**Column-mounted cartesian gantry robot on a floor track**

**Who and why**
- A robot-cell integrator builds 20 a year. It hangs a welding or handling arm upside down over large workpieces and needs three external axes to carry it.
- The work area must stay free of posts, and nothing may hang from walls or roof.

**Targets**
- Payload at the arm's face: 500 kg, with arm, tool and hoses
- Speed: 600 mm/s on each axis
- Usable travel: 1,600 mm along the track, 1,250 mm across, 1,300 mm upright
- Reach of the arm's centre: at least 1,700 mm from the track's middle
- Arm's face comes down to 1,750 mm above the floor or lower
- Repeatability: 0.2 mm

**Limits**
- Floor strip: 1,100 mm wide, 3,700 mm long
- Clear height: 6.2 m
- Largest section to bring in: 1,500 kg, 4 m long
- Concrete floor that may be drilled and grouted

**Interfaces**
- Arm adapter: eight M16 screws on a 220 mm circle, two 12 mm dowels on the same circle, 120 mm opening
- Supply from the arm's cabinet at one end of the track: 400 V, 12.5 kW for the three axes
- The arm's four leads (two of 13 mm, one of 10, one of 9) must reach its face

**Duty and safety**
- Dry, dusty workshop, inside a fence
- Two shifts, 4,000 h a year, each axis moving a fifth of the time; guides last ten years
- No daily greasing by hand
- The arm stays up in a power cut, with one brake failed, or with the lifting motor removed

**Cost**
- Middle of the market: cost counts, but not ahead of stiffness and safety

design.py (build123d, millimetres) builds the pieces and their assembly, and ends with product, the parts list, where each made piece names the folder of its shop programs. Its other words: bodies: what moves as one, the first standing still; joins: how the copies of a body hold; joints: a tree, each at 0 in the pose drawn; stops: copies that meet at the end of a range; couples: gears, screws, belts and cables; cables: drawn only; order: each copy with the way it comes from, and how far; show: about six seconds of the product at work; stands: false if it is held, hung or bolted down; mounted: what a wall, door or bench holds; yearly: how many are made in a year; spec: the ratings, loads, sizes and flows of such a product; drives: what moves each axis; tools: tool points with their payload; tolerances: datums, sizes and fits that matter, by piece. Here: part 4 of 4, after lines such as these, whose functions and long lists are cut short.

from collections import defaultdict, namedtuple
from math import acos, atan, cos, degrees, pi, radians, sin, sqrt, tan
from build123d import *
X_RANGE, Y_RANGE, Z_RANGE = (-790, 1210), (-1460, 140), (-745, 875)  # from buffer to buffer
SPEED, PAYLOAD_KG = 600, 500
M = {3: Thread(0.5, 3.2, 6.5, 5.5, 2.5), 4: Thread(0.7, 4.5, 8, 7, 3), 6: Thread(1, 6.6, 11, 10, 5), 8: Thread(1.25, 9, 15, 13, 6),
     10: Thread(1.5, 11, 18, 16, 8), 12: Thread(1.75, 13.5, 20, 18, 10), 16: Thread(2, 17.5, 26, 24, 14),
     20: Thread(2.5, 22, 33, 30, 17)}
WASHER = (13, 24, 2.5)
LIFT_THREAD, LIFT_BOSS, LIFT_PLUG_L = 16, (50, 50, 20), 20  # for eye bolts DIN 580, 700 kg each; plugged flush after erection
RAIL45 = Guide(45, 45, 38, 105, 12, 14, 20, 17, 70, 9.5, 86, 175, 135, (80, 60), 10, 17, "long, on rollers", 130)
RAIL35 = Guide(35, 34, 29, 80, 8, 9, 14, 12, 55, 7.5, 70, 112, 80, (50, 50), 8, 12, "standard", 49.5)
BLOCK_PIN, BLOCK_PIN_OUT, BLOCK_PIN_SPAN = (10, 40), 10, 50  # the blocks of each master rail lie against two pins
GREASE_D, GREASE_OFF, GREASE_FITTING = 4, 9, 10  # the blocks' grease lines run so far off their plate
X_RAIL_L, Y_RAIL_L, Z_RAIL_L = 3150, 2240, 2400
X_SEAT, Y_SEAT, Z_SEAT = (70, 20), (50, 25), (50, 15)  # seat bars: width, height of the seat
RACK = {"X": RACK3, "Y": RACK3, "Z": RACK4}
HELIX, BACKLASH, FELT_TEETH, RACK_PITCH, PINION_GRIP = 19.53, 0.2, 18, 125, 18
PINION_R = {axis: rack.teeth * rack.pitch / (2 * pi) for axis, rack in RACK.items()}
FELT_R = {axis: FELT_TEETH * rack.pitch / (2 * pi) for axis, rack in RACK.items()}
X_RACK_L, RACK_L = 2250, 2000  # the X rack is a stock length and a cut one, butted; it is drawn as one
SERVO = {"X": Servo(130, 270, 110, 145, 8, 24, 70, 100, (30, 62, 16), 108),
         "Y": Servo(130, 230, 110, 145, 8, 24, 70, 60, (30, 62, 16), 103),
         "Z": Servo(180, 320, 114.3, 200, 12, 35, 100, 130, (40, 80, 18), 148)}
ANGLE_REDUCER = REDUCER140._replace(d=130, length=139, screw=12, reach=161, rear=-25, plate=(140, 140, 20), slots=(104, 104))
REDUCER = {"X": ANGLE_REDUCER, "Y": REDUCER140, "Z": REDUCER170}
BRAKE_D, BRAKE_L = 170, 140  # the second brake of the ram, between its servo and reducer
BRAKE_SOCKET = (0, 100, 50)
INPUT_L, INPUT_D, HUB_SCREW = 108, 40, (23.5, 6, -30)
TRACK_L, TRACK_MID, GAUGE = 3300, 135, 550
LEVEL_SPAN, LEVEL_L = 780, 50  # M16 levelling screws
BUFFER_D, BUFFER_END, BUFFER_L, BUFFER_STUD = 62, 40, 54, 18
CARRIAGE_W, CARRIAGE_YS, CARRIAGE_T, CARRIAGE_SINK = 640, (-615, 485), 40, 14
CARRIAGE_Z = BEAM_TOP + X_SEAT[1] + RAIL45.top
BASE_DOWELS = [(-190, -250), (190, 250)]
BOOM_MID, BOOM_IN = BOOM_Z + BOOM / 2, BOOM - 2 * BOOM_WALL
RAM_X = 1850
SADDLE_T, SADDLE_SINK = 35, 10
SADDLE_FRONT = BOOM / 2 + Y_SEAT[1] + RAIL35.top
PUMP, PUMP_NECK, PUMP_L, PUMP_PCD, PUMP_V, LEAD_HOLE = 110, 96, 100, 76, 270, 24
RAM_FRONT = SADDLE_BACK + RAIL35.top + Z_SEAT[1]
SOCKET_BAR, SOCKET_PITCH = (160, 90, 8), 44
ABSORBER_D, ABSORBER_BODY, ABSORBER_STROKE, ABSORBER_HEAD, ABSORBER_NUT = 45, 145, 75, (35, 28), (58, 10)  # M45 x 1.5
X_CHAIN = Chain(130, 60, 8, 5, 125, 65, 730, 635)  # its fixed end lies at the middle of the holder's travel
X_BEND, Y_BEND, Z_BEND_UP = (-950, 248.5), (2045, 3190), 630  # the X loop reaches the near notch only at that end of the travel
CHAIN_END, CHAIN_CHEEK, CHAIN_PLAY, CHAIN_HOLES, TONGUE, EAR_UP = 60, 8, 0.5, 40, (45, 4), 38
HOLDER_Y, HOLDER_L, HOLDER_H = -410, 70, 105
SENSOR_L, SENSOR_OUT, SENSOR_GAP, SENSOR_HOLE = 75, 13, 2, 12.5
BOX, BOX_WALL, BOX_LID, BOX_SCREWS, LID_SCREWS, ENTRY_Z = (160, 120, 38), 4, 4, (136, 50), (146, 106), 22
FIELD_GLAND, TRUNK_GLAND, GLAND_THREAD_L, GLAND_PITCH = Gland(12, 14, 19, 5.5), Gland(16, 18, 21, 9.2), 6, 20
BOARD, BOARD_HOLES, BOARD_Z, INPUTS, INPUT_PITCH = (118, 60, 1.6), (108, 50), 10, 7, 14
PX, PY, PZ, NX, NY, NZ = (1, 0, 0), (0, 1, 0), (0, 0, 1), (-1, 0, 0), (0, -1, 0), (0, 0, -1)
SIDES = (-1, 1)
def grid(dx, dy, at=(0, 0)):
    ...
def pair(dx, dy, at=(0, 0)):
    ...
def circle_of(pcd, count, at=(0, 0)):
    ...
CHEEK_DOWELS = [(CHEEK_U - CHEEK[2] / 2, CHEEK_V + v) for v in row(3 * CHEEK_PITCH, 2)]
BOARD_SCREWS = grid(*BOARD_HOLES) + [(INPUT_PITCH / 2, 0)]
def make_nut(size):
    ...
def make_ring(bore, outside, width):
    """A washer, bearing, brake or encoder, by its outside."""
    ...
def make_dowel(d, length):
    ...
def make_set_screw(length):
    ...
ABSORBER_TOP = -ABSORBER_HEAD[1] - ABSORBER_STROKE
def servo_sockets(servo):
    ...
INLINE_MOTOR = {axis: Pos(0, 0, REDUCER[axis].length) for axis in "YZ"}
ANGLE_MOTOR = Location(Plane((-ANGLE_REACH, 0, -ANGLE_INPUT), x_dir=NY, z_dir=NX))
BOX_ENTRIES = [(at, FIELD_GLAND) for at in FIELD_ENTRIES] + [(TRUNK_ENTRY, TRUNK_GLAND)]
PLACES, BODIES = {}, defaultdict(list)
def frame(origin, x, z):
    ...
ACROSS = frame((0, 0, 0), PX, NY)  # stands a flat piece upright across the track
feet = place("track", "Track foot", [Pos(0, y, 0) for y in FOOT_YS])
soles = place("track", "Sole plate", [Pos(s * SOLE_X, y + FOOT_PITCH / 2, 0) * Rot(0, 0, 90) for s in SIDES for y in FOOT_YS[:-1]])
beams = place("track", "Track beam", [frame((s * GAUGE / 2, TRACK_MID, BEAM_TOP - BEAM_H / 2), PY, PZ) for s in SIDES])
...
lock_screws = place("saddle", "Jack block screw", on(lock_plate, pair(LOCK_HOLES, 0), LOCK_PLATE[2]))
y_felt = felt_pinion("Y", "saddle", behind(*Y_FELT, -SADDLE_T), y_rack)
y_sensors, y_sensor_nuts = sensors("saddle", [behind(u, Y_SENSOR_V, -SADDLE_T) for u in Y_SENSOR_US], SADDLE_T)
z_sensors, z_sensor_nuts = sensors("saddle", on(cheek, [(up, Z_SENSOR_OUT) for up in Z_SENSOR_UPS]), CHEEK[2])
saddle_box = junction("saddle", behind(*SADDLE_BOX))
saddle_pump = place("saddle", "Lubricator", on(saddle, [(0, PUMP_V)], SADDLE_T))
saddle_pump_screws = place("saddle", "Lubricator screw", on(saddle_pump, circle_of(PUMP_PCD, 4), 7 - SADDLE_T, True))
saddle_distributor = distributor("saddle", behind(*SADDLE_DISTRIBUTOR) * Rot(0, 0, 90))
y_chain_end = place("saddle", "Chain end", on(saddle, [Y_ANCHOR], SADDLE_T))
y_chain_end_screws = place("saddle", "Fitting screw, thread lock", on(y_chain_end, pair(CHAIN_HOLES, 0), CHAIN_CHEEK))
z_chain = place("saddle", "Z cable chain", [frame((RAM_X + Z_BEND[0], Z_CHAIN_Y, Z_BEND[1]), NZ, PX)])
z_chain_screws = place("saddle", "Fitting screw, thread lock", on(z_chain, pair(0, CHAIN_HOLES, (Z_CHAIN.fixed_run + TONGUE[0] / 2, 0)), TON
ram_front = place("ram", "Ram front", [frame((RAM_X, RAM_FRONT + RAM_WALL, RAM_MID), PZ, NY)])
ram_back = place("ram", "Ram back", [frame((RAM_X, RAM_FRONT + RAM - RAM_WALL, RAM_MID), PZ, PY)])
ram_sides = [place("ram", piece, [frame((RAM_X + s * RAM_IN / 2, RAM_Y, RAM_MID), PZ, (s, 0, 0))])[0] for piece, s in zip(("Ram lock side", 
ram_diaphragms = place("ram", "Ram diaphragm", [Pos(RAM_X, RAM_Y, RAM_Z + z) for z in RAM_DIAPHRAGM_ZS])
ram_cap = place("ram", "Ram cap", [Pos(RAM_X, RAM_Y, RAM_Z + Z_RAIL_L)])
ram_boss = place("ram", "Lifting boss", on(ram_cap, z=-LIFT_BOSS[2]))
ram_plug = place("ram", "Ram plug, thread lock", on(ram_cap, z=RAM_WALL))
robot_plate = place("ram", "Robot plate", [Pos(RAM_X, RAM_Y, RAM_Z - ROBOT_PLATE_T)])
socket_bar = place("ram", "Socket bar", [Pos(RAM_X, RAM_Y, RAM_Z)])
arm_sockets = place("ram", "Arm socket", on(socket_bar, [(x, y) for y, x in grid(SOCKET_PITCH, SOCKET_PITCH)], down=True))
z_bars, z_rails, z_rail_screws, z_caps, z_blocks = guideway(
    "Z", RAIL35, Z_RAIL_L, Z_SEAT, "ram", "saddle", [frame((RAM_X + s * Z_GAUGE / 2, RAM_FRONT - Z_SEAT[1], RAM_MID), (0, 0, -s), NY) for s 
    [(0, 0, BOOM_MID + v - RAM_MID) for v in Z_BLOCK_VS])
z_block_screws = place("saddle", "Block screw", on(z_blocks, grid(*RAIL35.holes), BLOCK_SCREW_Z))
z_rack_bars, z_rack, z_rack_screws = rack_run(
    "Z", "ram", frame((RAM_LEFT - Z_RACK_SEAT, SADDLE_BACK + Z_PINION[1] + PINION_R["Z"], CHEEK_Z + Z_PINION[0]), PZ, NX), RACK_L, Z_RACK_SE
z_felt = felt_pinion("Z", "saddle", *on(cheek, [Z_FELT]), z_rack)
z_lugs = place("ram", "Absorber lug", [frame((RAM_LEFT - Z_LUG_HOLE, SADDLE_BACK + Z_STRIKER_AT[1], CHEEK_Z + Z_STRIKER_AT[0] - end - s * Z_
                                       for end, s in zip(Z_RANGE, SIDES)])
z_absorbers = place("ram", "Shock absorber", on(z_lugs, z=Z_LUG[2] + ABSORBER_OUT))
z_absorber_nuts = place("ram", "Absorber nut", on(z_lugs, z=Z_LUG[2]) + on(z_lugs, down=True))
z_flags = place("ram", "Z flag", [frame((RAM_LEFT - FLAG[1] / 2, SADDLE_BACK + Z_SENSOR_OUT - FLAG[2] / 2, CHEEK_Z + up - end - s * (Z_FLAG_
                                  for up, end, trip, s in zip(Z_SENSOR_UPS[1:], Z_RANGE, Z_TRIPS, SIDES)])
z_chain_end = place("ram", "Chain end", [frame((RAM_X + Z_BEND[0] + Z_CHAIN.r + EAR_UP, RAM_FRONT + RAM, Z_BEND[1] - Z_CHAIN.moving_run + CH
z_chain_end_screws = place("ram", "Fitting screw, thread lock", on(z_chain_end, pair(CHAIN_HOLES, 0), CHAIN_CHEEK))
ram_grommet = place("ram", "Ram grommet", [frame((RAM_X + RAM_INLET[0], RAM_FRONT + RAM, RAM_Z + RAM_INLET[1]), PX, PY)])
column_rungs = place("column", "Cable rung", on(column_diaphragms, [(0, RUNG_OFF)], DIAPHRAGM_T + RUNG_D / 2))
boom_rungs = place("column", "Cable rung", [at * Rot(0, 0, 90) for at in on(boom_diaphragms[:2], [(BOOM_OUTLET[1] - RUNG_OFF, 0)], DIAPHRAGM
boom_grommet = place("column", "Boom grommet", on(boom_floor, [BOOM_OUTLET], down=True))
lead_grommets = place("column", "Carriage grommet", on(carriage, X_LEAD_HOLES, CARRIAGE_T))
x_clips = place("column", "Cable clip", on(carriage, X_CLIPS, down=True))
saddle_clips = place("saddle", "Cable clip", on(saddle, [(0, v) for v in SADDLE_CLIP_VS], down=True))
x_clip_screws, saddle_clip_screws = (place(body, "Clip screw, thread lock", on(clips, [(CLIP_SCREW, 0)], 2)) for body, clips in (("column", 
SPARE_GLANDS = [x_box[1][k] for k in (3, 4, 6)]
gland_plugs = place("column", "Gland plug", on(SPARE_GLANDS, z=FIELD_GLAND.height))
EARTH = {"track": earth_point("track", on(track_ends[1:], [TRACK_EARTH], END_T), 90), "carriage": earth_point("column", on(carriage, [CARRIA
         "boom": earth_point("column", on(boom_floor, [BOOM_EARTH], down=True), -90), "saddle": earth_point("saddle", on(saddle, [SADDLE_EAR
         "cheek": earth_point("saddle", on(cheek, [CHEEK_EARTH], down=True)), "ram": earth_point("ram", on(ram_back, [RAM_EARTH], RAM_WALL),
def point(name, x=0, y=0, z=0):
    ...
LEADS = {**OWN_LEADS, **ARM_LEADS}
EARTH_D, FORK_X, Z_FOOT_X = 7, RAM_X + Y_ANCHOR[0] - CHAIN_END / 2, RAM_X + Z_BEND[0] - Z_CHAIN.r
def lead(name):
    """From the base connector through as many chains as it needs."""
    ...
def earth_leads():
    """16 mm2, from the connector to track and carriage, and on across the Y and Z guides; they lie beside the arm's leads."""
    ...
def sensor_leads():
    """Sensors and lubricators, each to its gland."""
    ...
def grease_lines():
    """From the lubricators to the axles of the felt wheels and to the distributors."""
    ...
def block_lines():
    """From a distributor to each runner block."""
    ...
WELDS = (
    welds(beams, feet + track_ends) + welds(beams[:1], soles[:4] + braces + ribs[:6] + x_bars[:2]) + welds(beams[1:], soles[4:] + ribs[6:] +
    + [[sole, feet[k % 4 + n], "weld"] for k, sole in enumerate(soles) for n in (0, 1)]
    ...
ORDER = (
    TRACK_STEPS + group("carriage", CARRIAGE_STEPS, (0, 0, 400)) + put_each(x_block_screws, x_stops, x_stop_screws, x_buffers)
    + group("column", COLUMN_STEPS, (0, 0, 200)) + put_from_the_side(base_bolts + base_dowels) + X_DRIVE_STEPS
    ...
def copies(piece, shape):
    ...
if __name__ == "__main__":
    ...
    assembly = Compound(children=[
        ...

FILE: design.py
        *copies("Washer M12", make_ring(*WASHER)),  # Washer M12
        *copies("Base dowel", make_dowel(20, 60)),  # Base dowel
        *copies("Boom dowel", make_dowel(16, 40)),  # Boom dowel
        *copies("Cheek dowel", make_dowel(10, 40)),  # Cheek dowel
        *copies("Striker dowel", make_dowel(16, 40)),  # Striker dowel
        *copies("Block pin", make_dowel(*BLOCK_PIN)),  # Block pin
        *copies("Levelling screw", make_set_screw(LEVEL_L)),  # Levelling screw
        *copies("Levelling nut", make_nut(16)),  # Levelling nut
        *copies("Boom plug, thread lock", make_set_screw(LIFT_PLUG_L)),  # Boom plug, thread lock
        *copies("Ram plug, thread lock", make_set_screw(LIFT_PLUG_L)),  # Ram plug, thread lock
    ])

# ================================================================ product
S355, S235 = "structural steel S355", "mild steel S235"
GREY, DARK, BLUE, PALE, ZINC = "#8f9194 paint", "#55565a paint", "#4f9fd3 paint", "#a0c6e8 paint", "zinc steel"


def made(material, finish, *names, folder=None):
    return {name: {"folder": folder or name.lower().replace(" ", "_"), "material": material, "finish": finish} for name in names}


def bought(name, material, finish, grams, threads=()):
    return {"bought": name, "material": material, "finish": finish, "grams": grams, "threads": list(threads)}


def tapped(points, d, z0, z1, at=Pos(), pitch=None, male=False):
    return [{"male": male, "d": d, "pitch": pitch or M[d].pitch, "from": list((at * Pos(x, y, z0)).position), "to": list((at * Pos(x, y, z1)).position)} for x, y in points]


def stud(d, z0, z1, pitch=None):
    return tapped([(0, 0)], d, z0, z1, pitch=pitch, male=True)


def hub_thread(z=0):
    return tapped([(0, 0)], 6, -HUB_SCREW[1] - 1, -20, Pos(0, 0, z) * frame(HUB_SCREW, PX, PY))


def inline_threads(axis):
    r = REDUCER[axis]
    return tapped(circle_of(r.pcd, 8), r.screw, 0, 2 * r.screw)


def axis_units(axis, guide, rail_length, rack_length, motor, servo_kg, reducer, housing_threads):
    servo, size, large, kg = SERVO[axis], RACK[axis], axis == "Z", 1000
    rails = f"profile rail and carriage {guide.size}, {guide.kind}, {rail_length} long, {guide.kn} kN"
    rack = f"helical rack and pinion set, module {size.module}, {size.teeth} teeth, {rack_length} long, hardened and ground, {size.kn} kN"
    motor = f"AC servo motor 400 V {motor}, 24 V spring-applied, multi-turn absolute encoder, PTC thermal protector"
    felt = f"felt lubricating pinion, module {size.module}, {FELT_TEETH} teeth, on its axle M12"
    block_threads = tapped(grid(*guide.holes), guide.thread, guide.top, guide.top - guide.deep)
    reach, socket_z = REDUCER[axis].reach, servo_sockets(servo)[0][2]
    return {
        f"{axis} rail": bought(rails, "bearing steel", "ground steel", round((10.4 if guide.size == 45 else 6.3) * rail_length)),
        f"{axis} runner block": bought(rails, "bearing steel", "blackened steel", 4000 if guide.size == 45 else 1450, block_threads),
        f"{axis} rack": bought(rack, "steel C45", "ground steel", round((10.5 if large else 6) * rack_length)),
        f"{axis} pinion": bought(rack, "case-hardening steel 16MnCr5", "ground steel", 1400 if large else 600),
        f"{axis} felt axle": bought(felt, "steel C45", ZINC, 350 if axis == "X" else 80, stud(12, 0, -18)),
        f"{axis} felt wheel": bought(felt, "felt", "#d8d2bc felt", 50 if large else 20),
        f"{axis} reducer housing": bought(reducer, "steel C45", "#c4c7cc paint", (17 if large else 10) * kg, housing_threads),
        f"{axis} reducer output": bought(reducer, "case-hardening steel 16MnCr5", "ground steel", (9 if large else 4.5) * kg,
                                         tapped(circle_of(REDUCER[axis].pinion_pcd, 8), 8, -reach, 15 - reach)),
        f"{axis} reducer input": bought(reducer, "case-hardening steel 16MnCr5", "ground steel", 900, hub_thread()),
        f"{axis} reducer taper bearing": bought(reducer, "bearing steel", "ground steel", 370),
        f"{axis} reducer seal": bought(reducer, "rubber FKM", "black rubber", 25),
        f"{axis} servo housing": bought(motor, "aluminium 6063-T6", "black paint", 250 * servo_kg,
                                        tapped([p[:2] for p in servo_sockets(servo)], 23, socket_z, socket_z - 12, pitch=1, male=True)),
        f"{axis} servo stator": bought(motor, "electrical steel M270-35A", "copper", 360 * servo_kg),
        f"{axis} servo rotor": bought(motor, "steel C45", "ground steel", 240 * servo_kg),
        f"{axis} servo bearing": bought(motor, "bearing steel", "ground steel", 12 * servo_kg),
        f"{axis} servo brake": bought(motor, "steel C45", "blackened steel", 115 * servo_kg),
        f"{axis} servo encoder": bought(motor, "aluminium 6061-T6", "aluminium", 150)}


def hinge(name, body, copy):
    at = point(copy)
    return {"name": name, "type": "hinge", "on": body, "moves": name, "at": list(at), "axis": [round(a - b) for a, b in zip(point(copy, z=1), at)]}


def gearing(axis):
    """Pinion and felt wheel roll along the rack (degrees a millimetre), and the rotor turns with the pinion."""
    return [{"follows": f"{axis} pinion", "drive": axis, "ratio": -degrees(1 / PINION_R[axis]), "between": [f"{axis} pinion-1", f"{axis} rack-1"], "unit": True},
            {"follows": f"{axis} rotor", "drive": f"{axis} pinion", "ratio": REDUCER[axis].ratio, "between": [f"{axis} reducer input-1", f"{axis} reducer output-1"], "unit": True},
            {"follows": f"{axis} felt wheel", "drive": axis, "ratio": -degrees(1 / FELT_R[axis]), "between": [f"{axis} felt wheel-1", f"{axis} rack-1"]}]


SAFETY_BRAKE = "safety brake for vertical axes, flange 180, spring-applied, 45 N m, 24 V 45 W release, with varistor and release monitoring"
X_CHAIN_THREADS = [t for s in SIDES for t in tapped(pair(CHAIN_HOLES, 0, (HOLDER_Y - X_BEND[0], X_CHAIN.r)), 6, s * X_CHAIN.w / 2, s * (X_CHAIN.w / 2 - X_CHAIN.side), ACROSS)]
STANDARD_PARTS = {
    "Rail screw M12": "ISO4762 M12x35", "Rail screw M8": "ISO4762 M8x30", "Rack screw": "ISO4762 M8x30",
    "Pinion screw, thread lock": "ISO4762 M8x30", "Servo screw M8, thread lock": "ISO4762 M8x30", "Servo screw M12, thread lock": "ISO4762 M12x30",
    "Reducer screw, thread lock": "ISO4762 M8x25", "Jack block screw": "ISO4762 M8x30", "Block screw": "ISO4762 M8x35",
    "Carriage screw": "ISO4762 M10x40", "Z rack screw": "ISO4762 M10x40", "Stop screw": "ISO4762 M16x90",
    "Saddle screw M12": "ISO4762 M12x40", "Lubricator screw": "ISO4762 M6x40", "Box screw": "ISO4762 M4x10",
    "Board screw": "ISO4762 M3x6", "Chain screw, thread lock": "ISO7380 M6x10", "Cover screw, thread lock": "ISO7380 M6x12",
    "Fitting screw, thread lock": "ISO7380 M6x16", "Base bolt": "ISO4762 M20x60", "Boom bolt": "ISO4017 M20x40",
    "Jack screw": "ISO4017 M8x45", "Jack nut": "ISO4032 M8", "Chain nut": "ISO4032 M6",
    "Sensor nut": "ISO4035 M12x1", "Levelling nut": "ISO4032 M16", "Washer M12": "ISO7089 M12",
    "Base dowel": "ISO2338 20x60", "Boom dowel": "ISO2338 16x40", "Cheek dowel": "ISO2338 10x40",
    "Levelling screw": "ISO4026 M16x50", "Hub screw, thread lock": "ISO4762 M6x16", "Brake screw, thread lock": "ISO4762 M12x35",
    "Earth screw, thread lock": "ISO4762 M8x12", "Clip screw, thread lock": "ISO4762 M4x8", "Distributor screw, thread lock": "ISO4762 M4x25",
    "X reducer screw, thread lock": "ISO4762 M12x80", "Z reducer screw, thread lock": "ISO4762 M10x25",
    "Striker dowel": "ISO2338 16x40", "Block pin": "ISO2338 10x40",
}

product = {
    "name": "Column-mounted cartesian gantry robot on a floor track",
    "yearly": 20,
    # Socket cap screws are class 12.9. The boom's lifting bosses are painted with it, and the sensors' fine-pitch nuts are ISO 8675
    "pieces": {
        **made(S355, GREY, "Track foot", "Sole plate", "Track beam", "Track end", "X rail seat", "X rack seat", "X flag", "Tray bearer", "Column base",
               "Column flange", "Column front", "Column back", "Column side", "Column hatch side", "Column corner", "Column diaphragm", "Foot gusset",
               "Narrow foot gusset", "Head gusset", "Narrow head gusset", "Column pad", "Boom flange", "Absorber lug", "Lifting boss", "Connector end", "Ram front", "Ram back",
               "Ram side", "Ram lock side", "Ram diaphragm", "Ram cap", "Robot plate", "Socket bar", "Z rail seat", "Z rack seat", "Z flag", "Nut plate", "Cable rung"),
        **made(S355, BLUE, "Carriage plate", "Boom floor", "Boom front", "Boom back", "Boom top", "Boom root", "Boom tip", "Boom root slope",
               "Boom tip slope", "Boom diaphragm", "Y rail seat", "Y rack seat", "Flag", "Stop lug"),
        **made(S355, BLUE, "Boom gusset", folder="foot_gusset"),
        **made(S355, "#78b4de paint", "Cover rib"),
        **made(S355, ZINC, "Saddle plate", "Saddle cheek", "X drive plate", "Drive plate", "Z drive plate", "Jack block", "Striker", "Z striker", "X stop",
               "Locking plate", "Locking pin"),
        **made(S235, GREY, "Beam brace", "Chain trough"),
        **made(S235, DARK, "Chain tray", "Chain holder", "Cable duct"),
        **made(S235, BLUE, "Track cover"),
        **made(S235, PALE, "Column cover", folder="hatch_cover"),
        **made(S235, GREY, "Boom cover", folder="hatch_cover"),
        **made("FR4", "green", "Sensor board"),
        **axis_units("X", RAIL45, X_RAIL_L, X_RACK_L, "3.5 kW 10 N m 3300 rpm, brake 16 N m", 13, "right-angle hypoid reducer 20:1, 400 N m, 3 arcmin",
                     tapped(grid(*ANGLE_REDUCER.slots), ANGLE_REDUCER.screw, 0, -2 * ANGLE_REDUCER.screw) + tapped(circle_of(SERVO["X"].pcd, 4), 8, 0, -20, ANGLE_MOTOR)),
        **axis_units("Y", RAIL35, Y_RAIL_L, RACK_L, "2 kW 5.8 N m 3300 rpm, brake 8 N m", 10, "planetary reducer 140, 20:1, 600 N m, 3 arcmin, flange 130",
                     inline_threads("Y") + tapped(circle_of(SERVO["Y"].pcd, 4), 8, 0, -20, INLINE_MOTOR["Y"])),
        **axis_units("Z", RAIL35, Z_RAIL_L, RACK_L, "7 kW 20 N m 3300 rpm, brake 32 N m", 30, "planetary reducer 170, 25:1, 1000 N m, 3 arcmin, flange 180", inline_threads("Z")),
        **{name: {"bought": size} for name, size in STANDARD_PARTS.items()},
        "Boom plug, thread lock": {"bought": "ISO4026 M16x20", "finish": BLUE},
        "Ram plug, thread lock": {"bought": "ISO4026 M16x20", "finish": GREY},
        "Z safety brake housing": bought(SAFETY_BRAKE, "steel C45", "black paint", 12000, tapped(Z_FLANGE, 12, 0, 20) + tapped(Z_FLANGE, 12, BRAKE_L, BRAKE_L - 20)
                                         + tapped([(0, 0)], 23, 0, 12, frame(BRAKE_SOCKET, PX, PY), pitch=1, male=True)),
        "Z safety brake shaft": bought(SAFETY_BRAKE, "steel C45", "ground steel", 1900, hub_thread(BRAKE_L)),
        "Buffer": bought("elastomer profile buffer 62 x 54, M12, 360 J in 25 mm, 22 kN", "TPE", "black rubber", 110, stud(12, 0, -BUFFER_STUD)),
        "Shock absorber": bought("hydraulic shock absorber M45 x 1.5, 2100 J in 75 mm, for 4000 to 12000 kg", "steel C45", "blackened steel", 1700,
                                 stud(ABSORBER_D, ABSORBER_TOP, ABSORBER_TOP - ABSORBER_BODY, 1.5)),
        "Absorber nut": bought("slotted lock nut M45 x 1.5", "steel C45", "blackened steel", 75, tapped([(0, 0)], ABSORBER_D, 0, ABSORBER_NUT[1], pitch=1.5)),
        "Rail cap 45": bought("press-in cap 20 for counterbore M12", "acetal (POM)", "black plastic", 0.7),
        "Rail cap 35": bought("press-in cap 14 for counterbore M8", "acetal (POM)", "black plastic", 0.4),
        "Grease distributor": bought("progressive grease distributor, 8 outlets, push-in 4", "free-cutting steel 11SMnPb30", ZINC, 350),
        "Field gland": bought("brass cable gland M12 x 1.5, cable 3 to 6.5 mm, IP68", "brass", "chrome", 15, stud(FIELD_GLAND.thread, 0, -GLAND_THREAD_L, 1.5)),
        "Trunk gland": bought("brass cable gland M16 x 1.5, cable 5 to 9 mm, IP68", "brass", "chrome", 26, stud(TRUNK_GLAND.thread, 0, -GLAND_THREAD_L, 1.5)),
        "X cable chain": bought("closed cable chain 114 x 50, R125, 1755 long, with steel end links", "PA6-GF30", "#636363 plastic", 5800, X_CHAIN_THREADS),
        "X chain end": bought("steel end bracket for cable chain 114 x 50", S235, "blackened steel", 175, tapped(pair(CHAIN_HOLES, 0), 6, CHAIN_CHEEK, 0)),
        "Y cable chain": bought("closed cable chain 75 x 32, R90, 1220 long", "PA6-GF30", "#636363 plastic", 2000),
        "Z cable chain": bought("closed cable chain 75 x 32, R100, 1350 long", "PA6-GF30", "#636363 plastic", 1900),
        "Chain end": bought("end bracket for cable chain 75 x 32", "PA6-GF30", "#636363 plastic", 100),
        "Proximity sensor": bought("inductive proximity sensor M12, 4 mm, PNP, normally closed, 24 V", "brass", "chrome", 40, stud(12, 0, SENSOR_L - 8, 1)),
        "Lubricator": bought("automatic lubricator 24 V, 250 cm3, with level switch", "aluminium A380", "#d4d8df paint", 1400, tapped(circle_of(PUMP_PCD, 4), 6, 0, 14)),
        "Junction box": bought("die-cast junction box 160 x 120 x 42, IP65, with tapped entries", "aluminium A380", "#c9c9c9 paint", 430,
                               tapped(grid(*LID_SCREWS), 4, BOX[2], BOX[2] - 10) + tapped(BOARD_SCREWS, 3, BOARD_Z, BOARD_Z - 7)
                               + [t for at, gland in BOX_ENTRIES for t in tapped([(0, 0)], gland.thread, 0, -BOX_WALL, at, 1.5)]),
        "Junction lid": bought("lid with gasket for junction box 160 x 120", "aluminium A380", "#c9c9c9 paint", 205),
        "Base connector": bought("heavy-duty modular connector, 400 V 40 A power, encoder and signal inserts", "aluminium A380", "dark grey paint", 600),
        "Servo plug": bought("keyed M23 cable plug, 630 V 30 A", "zinc", "chrome", 120, tapped([(0, 0)], 23, 0, 12, pitch=1)),
        "Arm socket": bought("keyed M23 panel socket, M20 x 1.5, 630 V 30 A", "zinc", "chrome", 60, stud(20, 0, -SOCKET_BAR[2], 1.5)),
        "Port grommet": bought("blind membrane grommet 120", "rubber EPDM", "black rubber", 60),
        "Ram grommet": bought("open grommet 70", "rubber EPDM", "black rubber", 12),
        "Boom grommet": bought("open grommet 110", "rubber EPDM", "black rubber", 25),
        "Carriage grommet": bought("open grommet 25, long sleeve", "rubber EPDM", "black rubber", 12),
        "Edge trim": bought("edge trim for sheet 3, cut to length", "rubber EPDM", "black rubber", 8),
        "Entry grommet": bought("multi-cable entry grommet 124 x 38 with strain relief, pierced to suit", "rubber EPDM", "black rubber", 160),
        "Gland plug": bought("blanking plug 6 for cable gland", "rubber NBR", "black rubber", 0.5),
        "Cable clip": bought("screw-on cable clip 24 x 22", "PA6", "black plastic", 3),
        "Earth lug": bought("tubular ring cable lug 16 mm2, M8, tinned", "copper", ZINC, 12),
    },
    "bodies": dict(BODIES),
    "joins": WELDS + [[dowel, plate_name[0], "press"] for dowels, plate_name in (
        (base_dowels + x_pins, carriage), (boom_dowels, column_flange), (cheek_dowels + y_pins + z_pins, saddle), (z_striker_dowel, cheek)) for dowel in dowels]
    + [[cap, rails[2 * k // len(caps)], "press"] for caps, rails in ((x_caps, x_rails), (y_caps, y_rails), (z_caps, z_rails)) for k, cap in enumerate(caps)]
    + [[f"{axis} servo rotor-1", f"{axis} reducer input-1", "clamp"] for axis in "XY"] + [[z_brake[1], other, "clamp"] for other in ("Z servo rotor-1", "Z reducer input-1")]
    + [[grommet, column_front[0], "snap"] for grommet in port_grommets] + [[grommet, carriage[0], "snap"] for grommet in lead_grommets]
    + [[a, b, "snap"] for a, b in zip(ram_grommet + boom_grommet + tray_trim, ram_back + boom_floor + tray)]
    + [[a, b, "press"] for a, b in zip(gland_plugs + entry_grommets, SPARE_GLANDS + bearers[-1:] + track_ends[1:])],
    "joints": [
        {"name": "X", "type": "slide", "on": "track", "moves": "column", "at": [0, 0, CARRIAGE_Z], "axis": list(PY), "range": list(X_RANGE)},
        {"name": "Y", "type": "slide", "on": "column", "moves": "saddle", "at": [RAM_X, SADDLE_FRONT, BOOM_MID], "axis": list(PX), "range": list(Y_RANGE)},
        {"name": "Z", "type": "slide", "on": "saddle", "moves": "ram", "at": [RAM_X, RAM_FRONT - Z_SEAT[1], BOOM_MID], "axis": list(PZ), "range": list(Z_RANGE)},
        *[hinge(f"{axis} {name}", body, f"{axis} {piece}-1") for axis, body in zip("XYZ", ("column", "saddle", "saddle"))
          for name, piece in (("pinion", "pinion"), ("rotor", "servo rotor"), ("felt wheel", "felt wheel"))]],
    # The reducers' ratio is as sold; their gears aren't drawn
    "couples": [couple for axis in "XYZ" for couple in gearing(axis)],

    "stops": [{"joint": axis, "at": end, "between": [striker, buffer]}
              for axis, ends, strikers, buffers in (("X", X_RANGE, x_strikers[::2], x_buffers[::2]), ("Y", Y_RANGE, y_striker * 2, y_buffers), ("Z", Z_RANGE, z_striker * 2, z_absorbers))
              for end, striker, buffer in zip(ends, strikers, buffers)],
    # Rated force = motor torque x ratio x 0.92 / pinion radius; the peak is what the amplifier's current and the reducer allow.
    # Z lifts 860 kg, and its rotor counts as 3760 kg more. Of its 20 kN the rack carries 8.4 at rest, 9.3 at 1 m/s2 and 16 in a jam;
    # if both brakes fall at once while lowering, 15 (17 with the reducer's friction, or 760 N m). The ram is pinned to the cheek, or let down on its stop, before its drive is loosened.
    "drives": [{"joint": axis, "by": [f"{axis} servo stator-1", f"{axis} servo rotor-1"], "rated": rated, "peak": peak, "speed": SPEED, "brake": True}
               for axis, rated, peak in (("X", 5200, 11000), ("Y", 3000, 9000), ("Z", 10300, 16000))],
    "tools": [{"on": robot_plate[0], "at": list(point(robot_plate[0])), "payload_kg": PAYLOAD_KG}],
    # The robot's cabinet is left out; all leads end at the base connector, outside the track's far end.
    #   400 V from the cabinet's amplifiers: X 8 A (24 peak) on 2.5 mm2, Y 4.5 A (14) on 1.5 mm2, Z 15 A (25) on 4 mm2. Each "power" lead has an earth core.
    #   Earth: leads of 16 mm2 bond the track, the carriage with column and boom, the saddle and the ram.
    #   The four "arm" leads only pass through, to the sockets in the ram's foot: two of 12 x 1.5 mm2 for three motors each with their brakes and earth,
    #   a screened one for the encoders, and one for the tool's 24 V and signals. Welding current, wire and gas belong to the arm's own hose pack.
    #   24 V from the cabinet's brake relays, 1 A a brake: a pair in each "power" lead.
    #   5 V from the amplifiers, 0.2 A an encoder: the screened "encoder" leads.
    #   24 V from the cabinet's supply, 2 A a box: "carriage signals" and "saddle signals" feed the sensor boards, and bring back each axis's
    #   reference sensor and two limit sensors and the lubricators' level switches.
    #   An axis's two limit sensors lie in one stop chain; its absolute encoder tells which way to drive off.
    #   24 V from a two-pole relay of its own, 1.9 A: the Z safety brake, by the "Z brake" lead, which also brings back its release switch.
    #   All brakes are switched on the DC side and quenched by varistors, with no freewheel diode, and close in 50 ms.
    #   Stop buttons, gate switches and limit sensors act on the cabinet's two-channel safety relay: the amplifiers slow the axes, then it drops
    #   all four brakes and removes torque (stop category 1). In a power cut the brakes fall at once.
    #   The gantry runs inside a fence, which is left out. The leads are chain grade, for bends of 6 diameters; their ties aren't drawn
    #   The X chain's loop rolls at half the carriage's speed, and stays on its tray and inside the track from buffer to buffer.
    "cables": [{"d": d, "finish": "black rubber", "through": lead(name)} for name, d in LEADS.items()]
    + [{"d": EARTH_D, "finish": "black rubber", "through": way} for way in earth_leads()]
    + [{"d": 5, "finish": "black rubber", "through": way} for way in sensor_leads()]
    + [{"d": GREASE_D, "finish": "white plastic", "through": way} for way in grease_lines() + block_lines()],
    "order": ORDER,
    "show": [{"move": {"Z": -630}, "seconds": 1.2}, {"move": {"Z": 300, "Y": -600}, "seconds": 1.8}, {"move": {"X": 1100, "Y": -1150}, "seconds": 1.9},
             {"move": {"Z": -500}, "seconds": 1.4}, {"move": {"X": 0, "Y": 0, "Z": 0}, "seconds": 2}],
    "tolerances": {
        "Carriage plate": {"general": "ISO 2768-mK", "datums": [[GAUGE / 2, 0, 0], *[[x, y, CARRIAGE_T / 2] for x, y in BASE_DOWELS]]},
        "Saddle plate": {"general": "ISO 2768-mK", "datums": [[0, 0, SADDLE_T], *[[u, v, SADDLE_T / 2] for u, v in CHEEK_DOWELS]]},
        **{piece: {"general": "ISO 2768-mK", "features": [{"at": [0, 0, REDUCER[axis].plate[2] / 2], "size": fit, "ra": 1.6}]}
           for axis, piece, fit in (("Y", "Drive plate", "H7"), ("Z", "Z drive plate", "H8"))},  # Z's pilot is milled; the jack screw sets the mesh
        "together": [["Carriage plate", "Column base"], ["Column flange", "Boom flange"], ["Saddle plate", "Saddle cheek"]]},
    "stands": False,
    "mounted": feet,  # on grout and M20 bonded anchors, which aren't drawn
    "spec": {"grams": 3650000, "volts": 400, "watts": 12500},
}
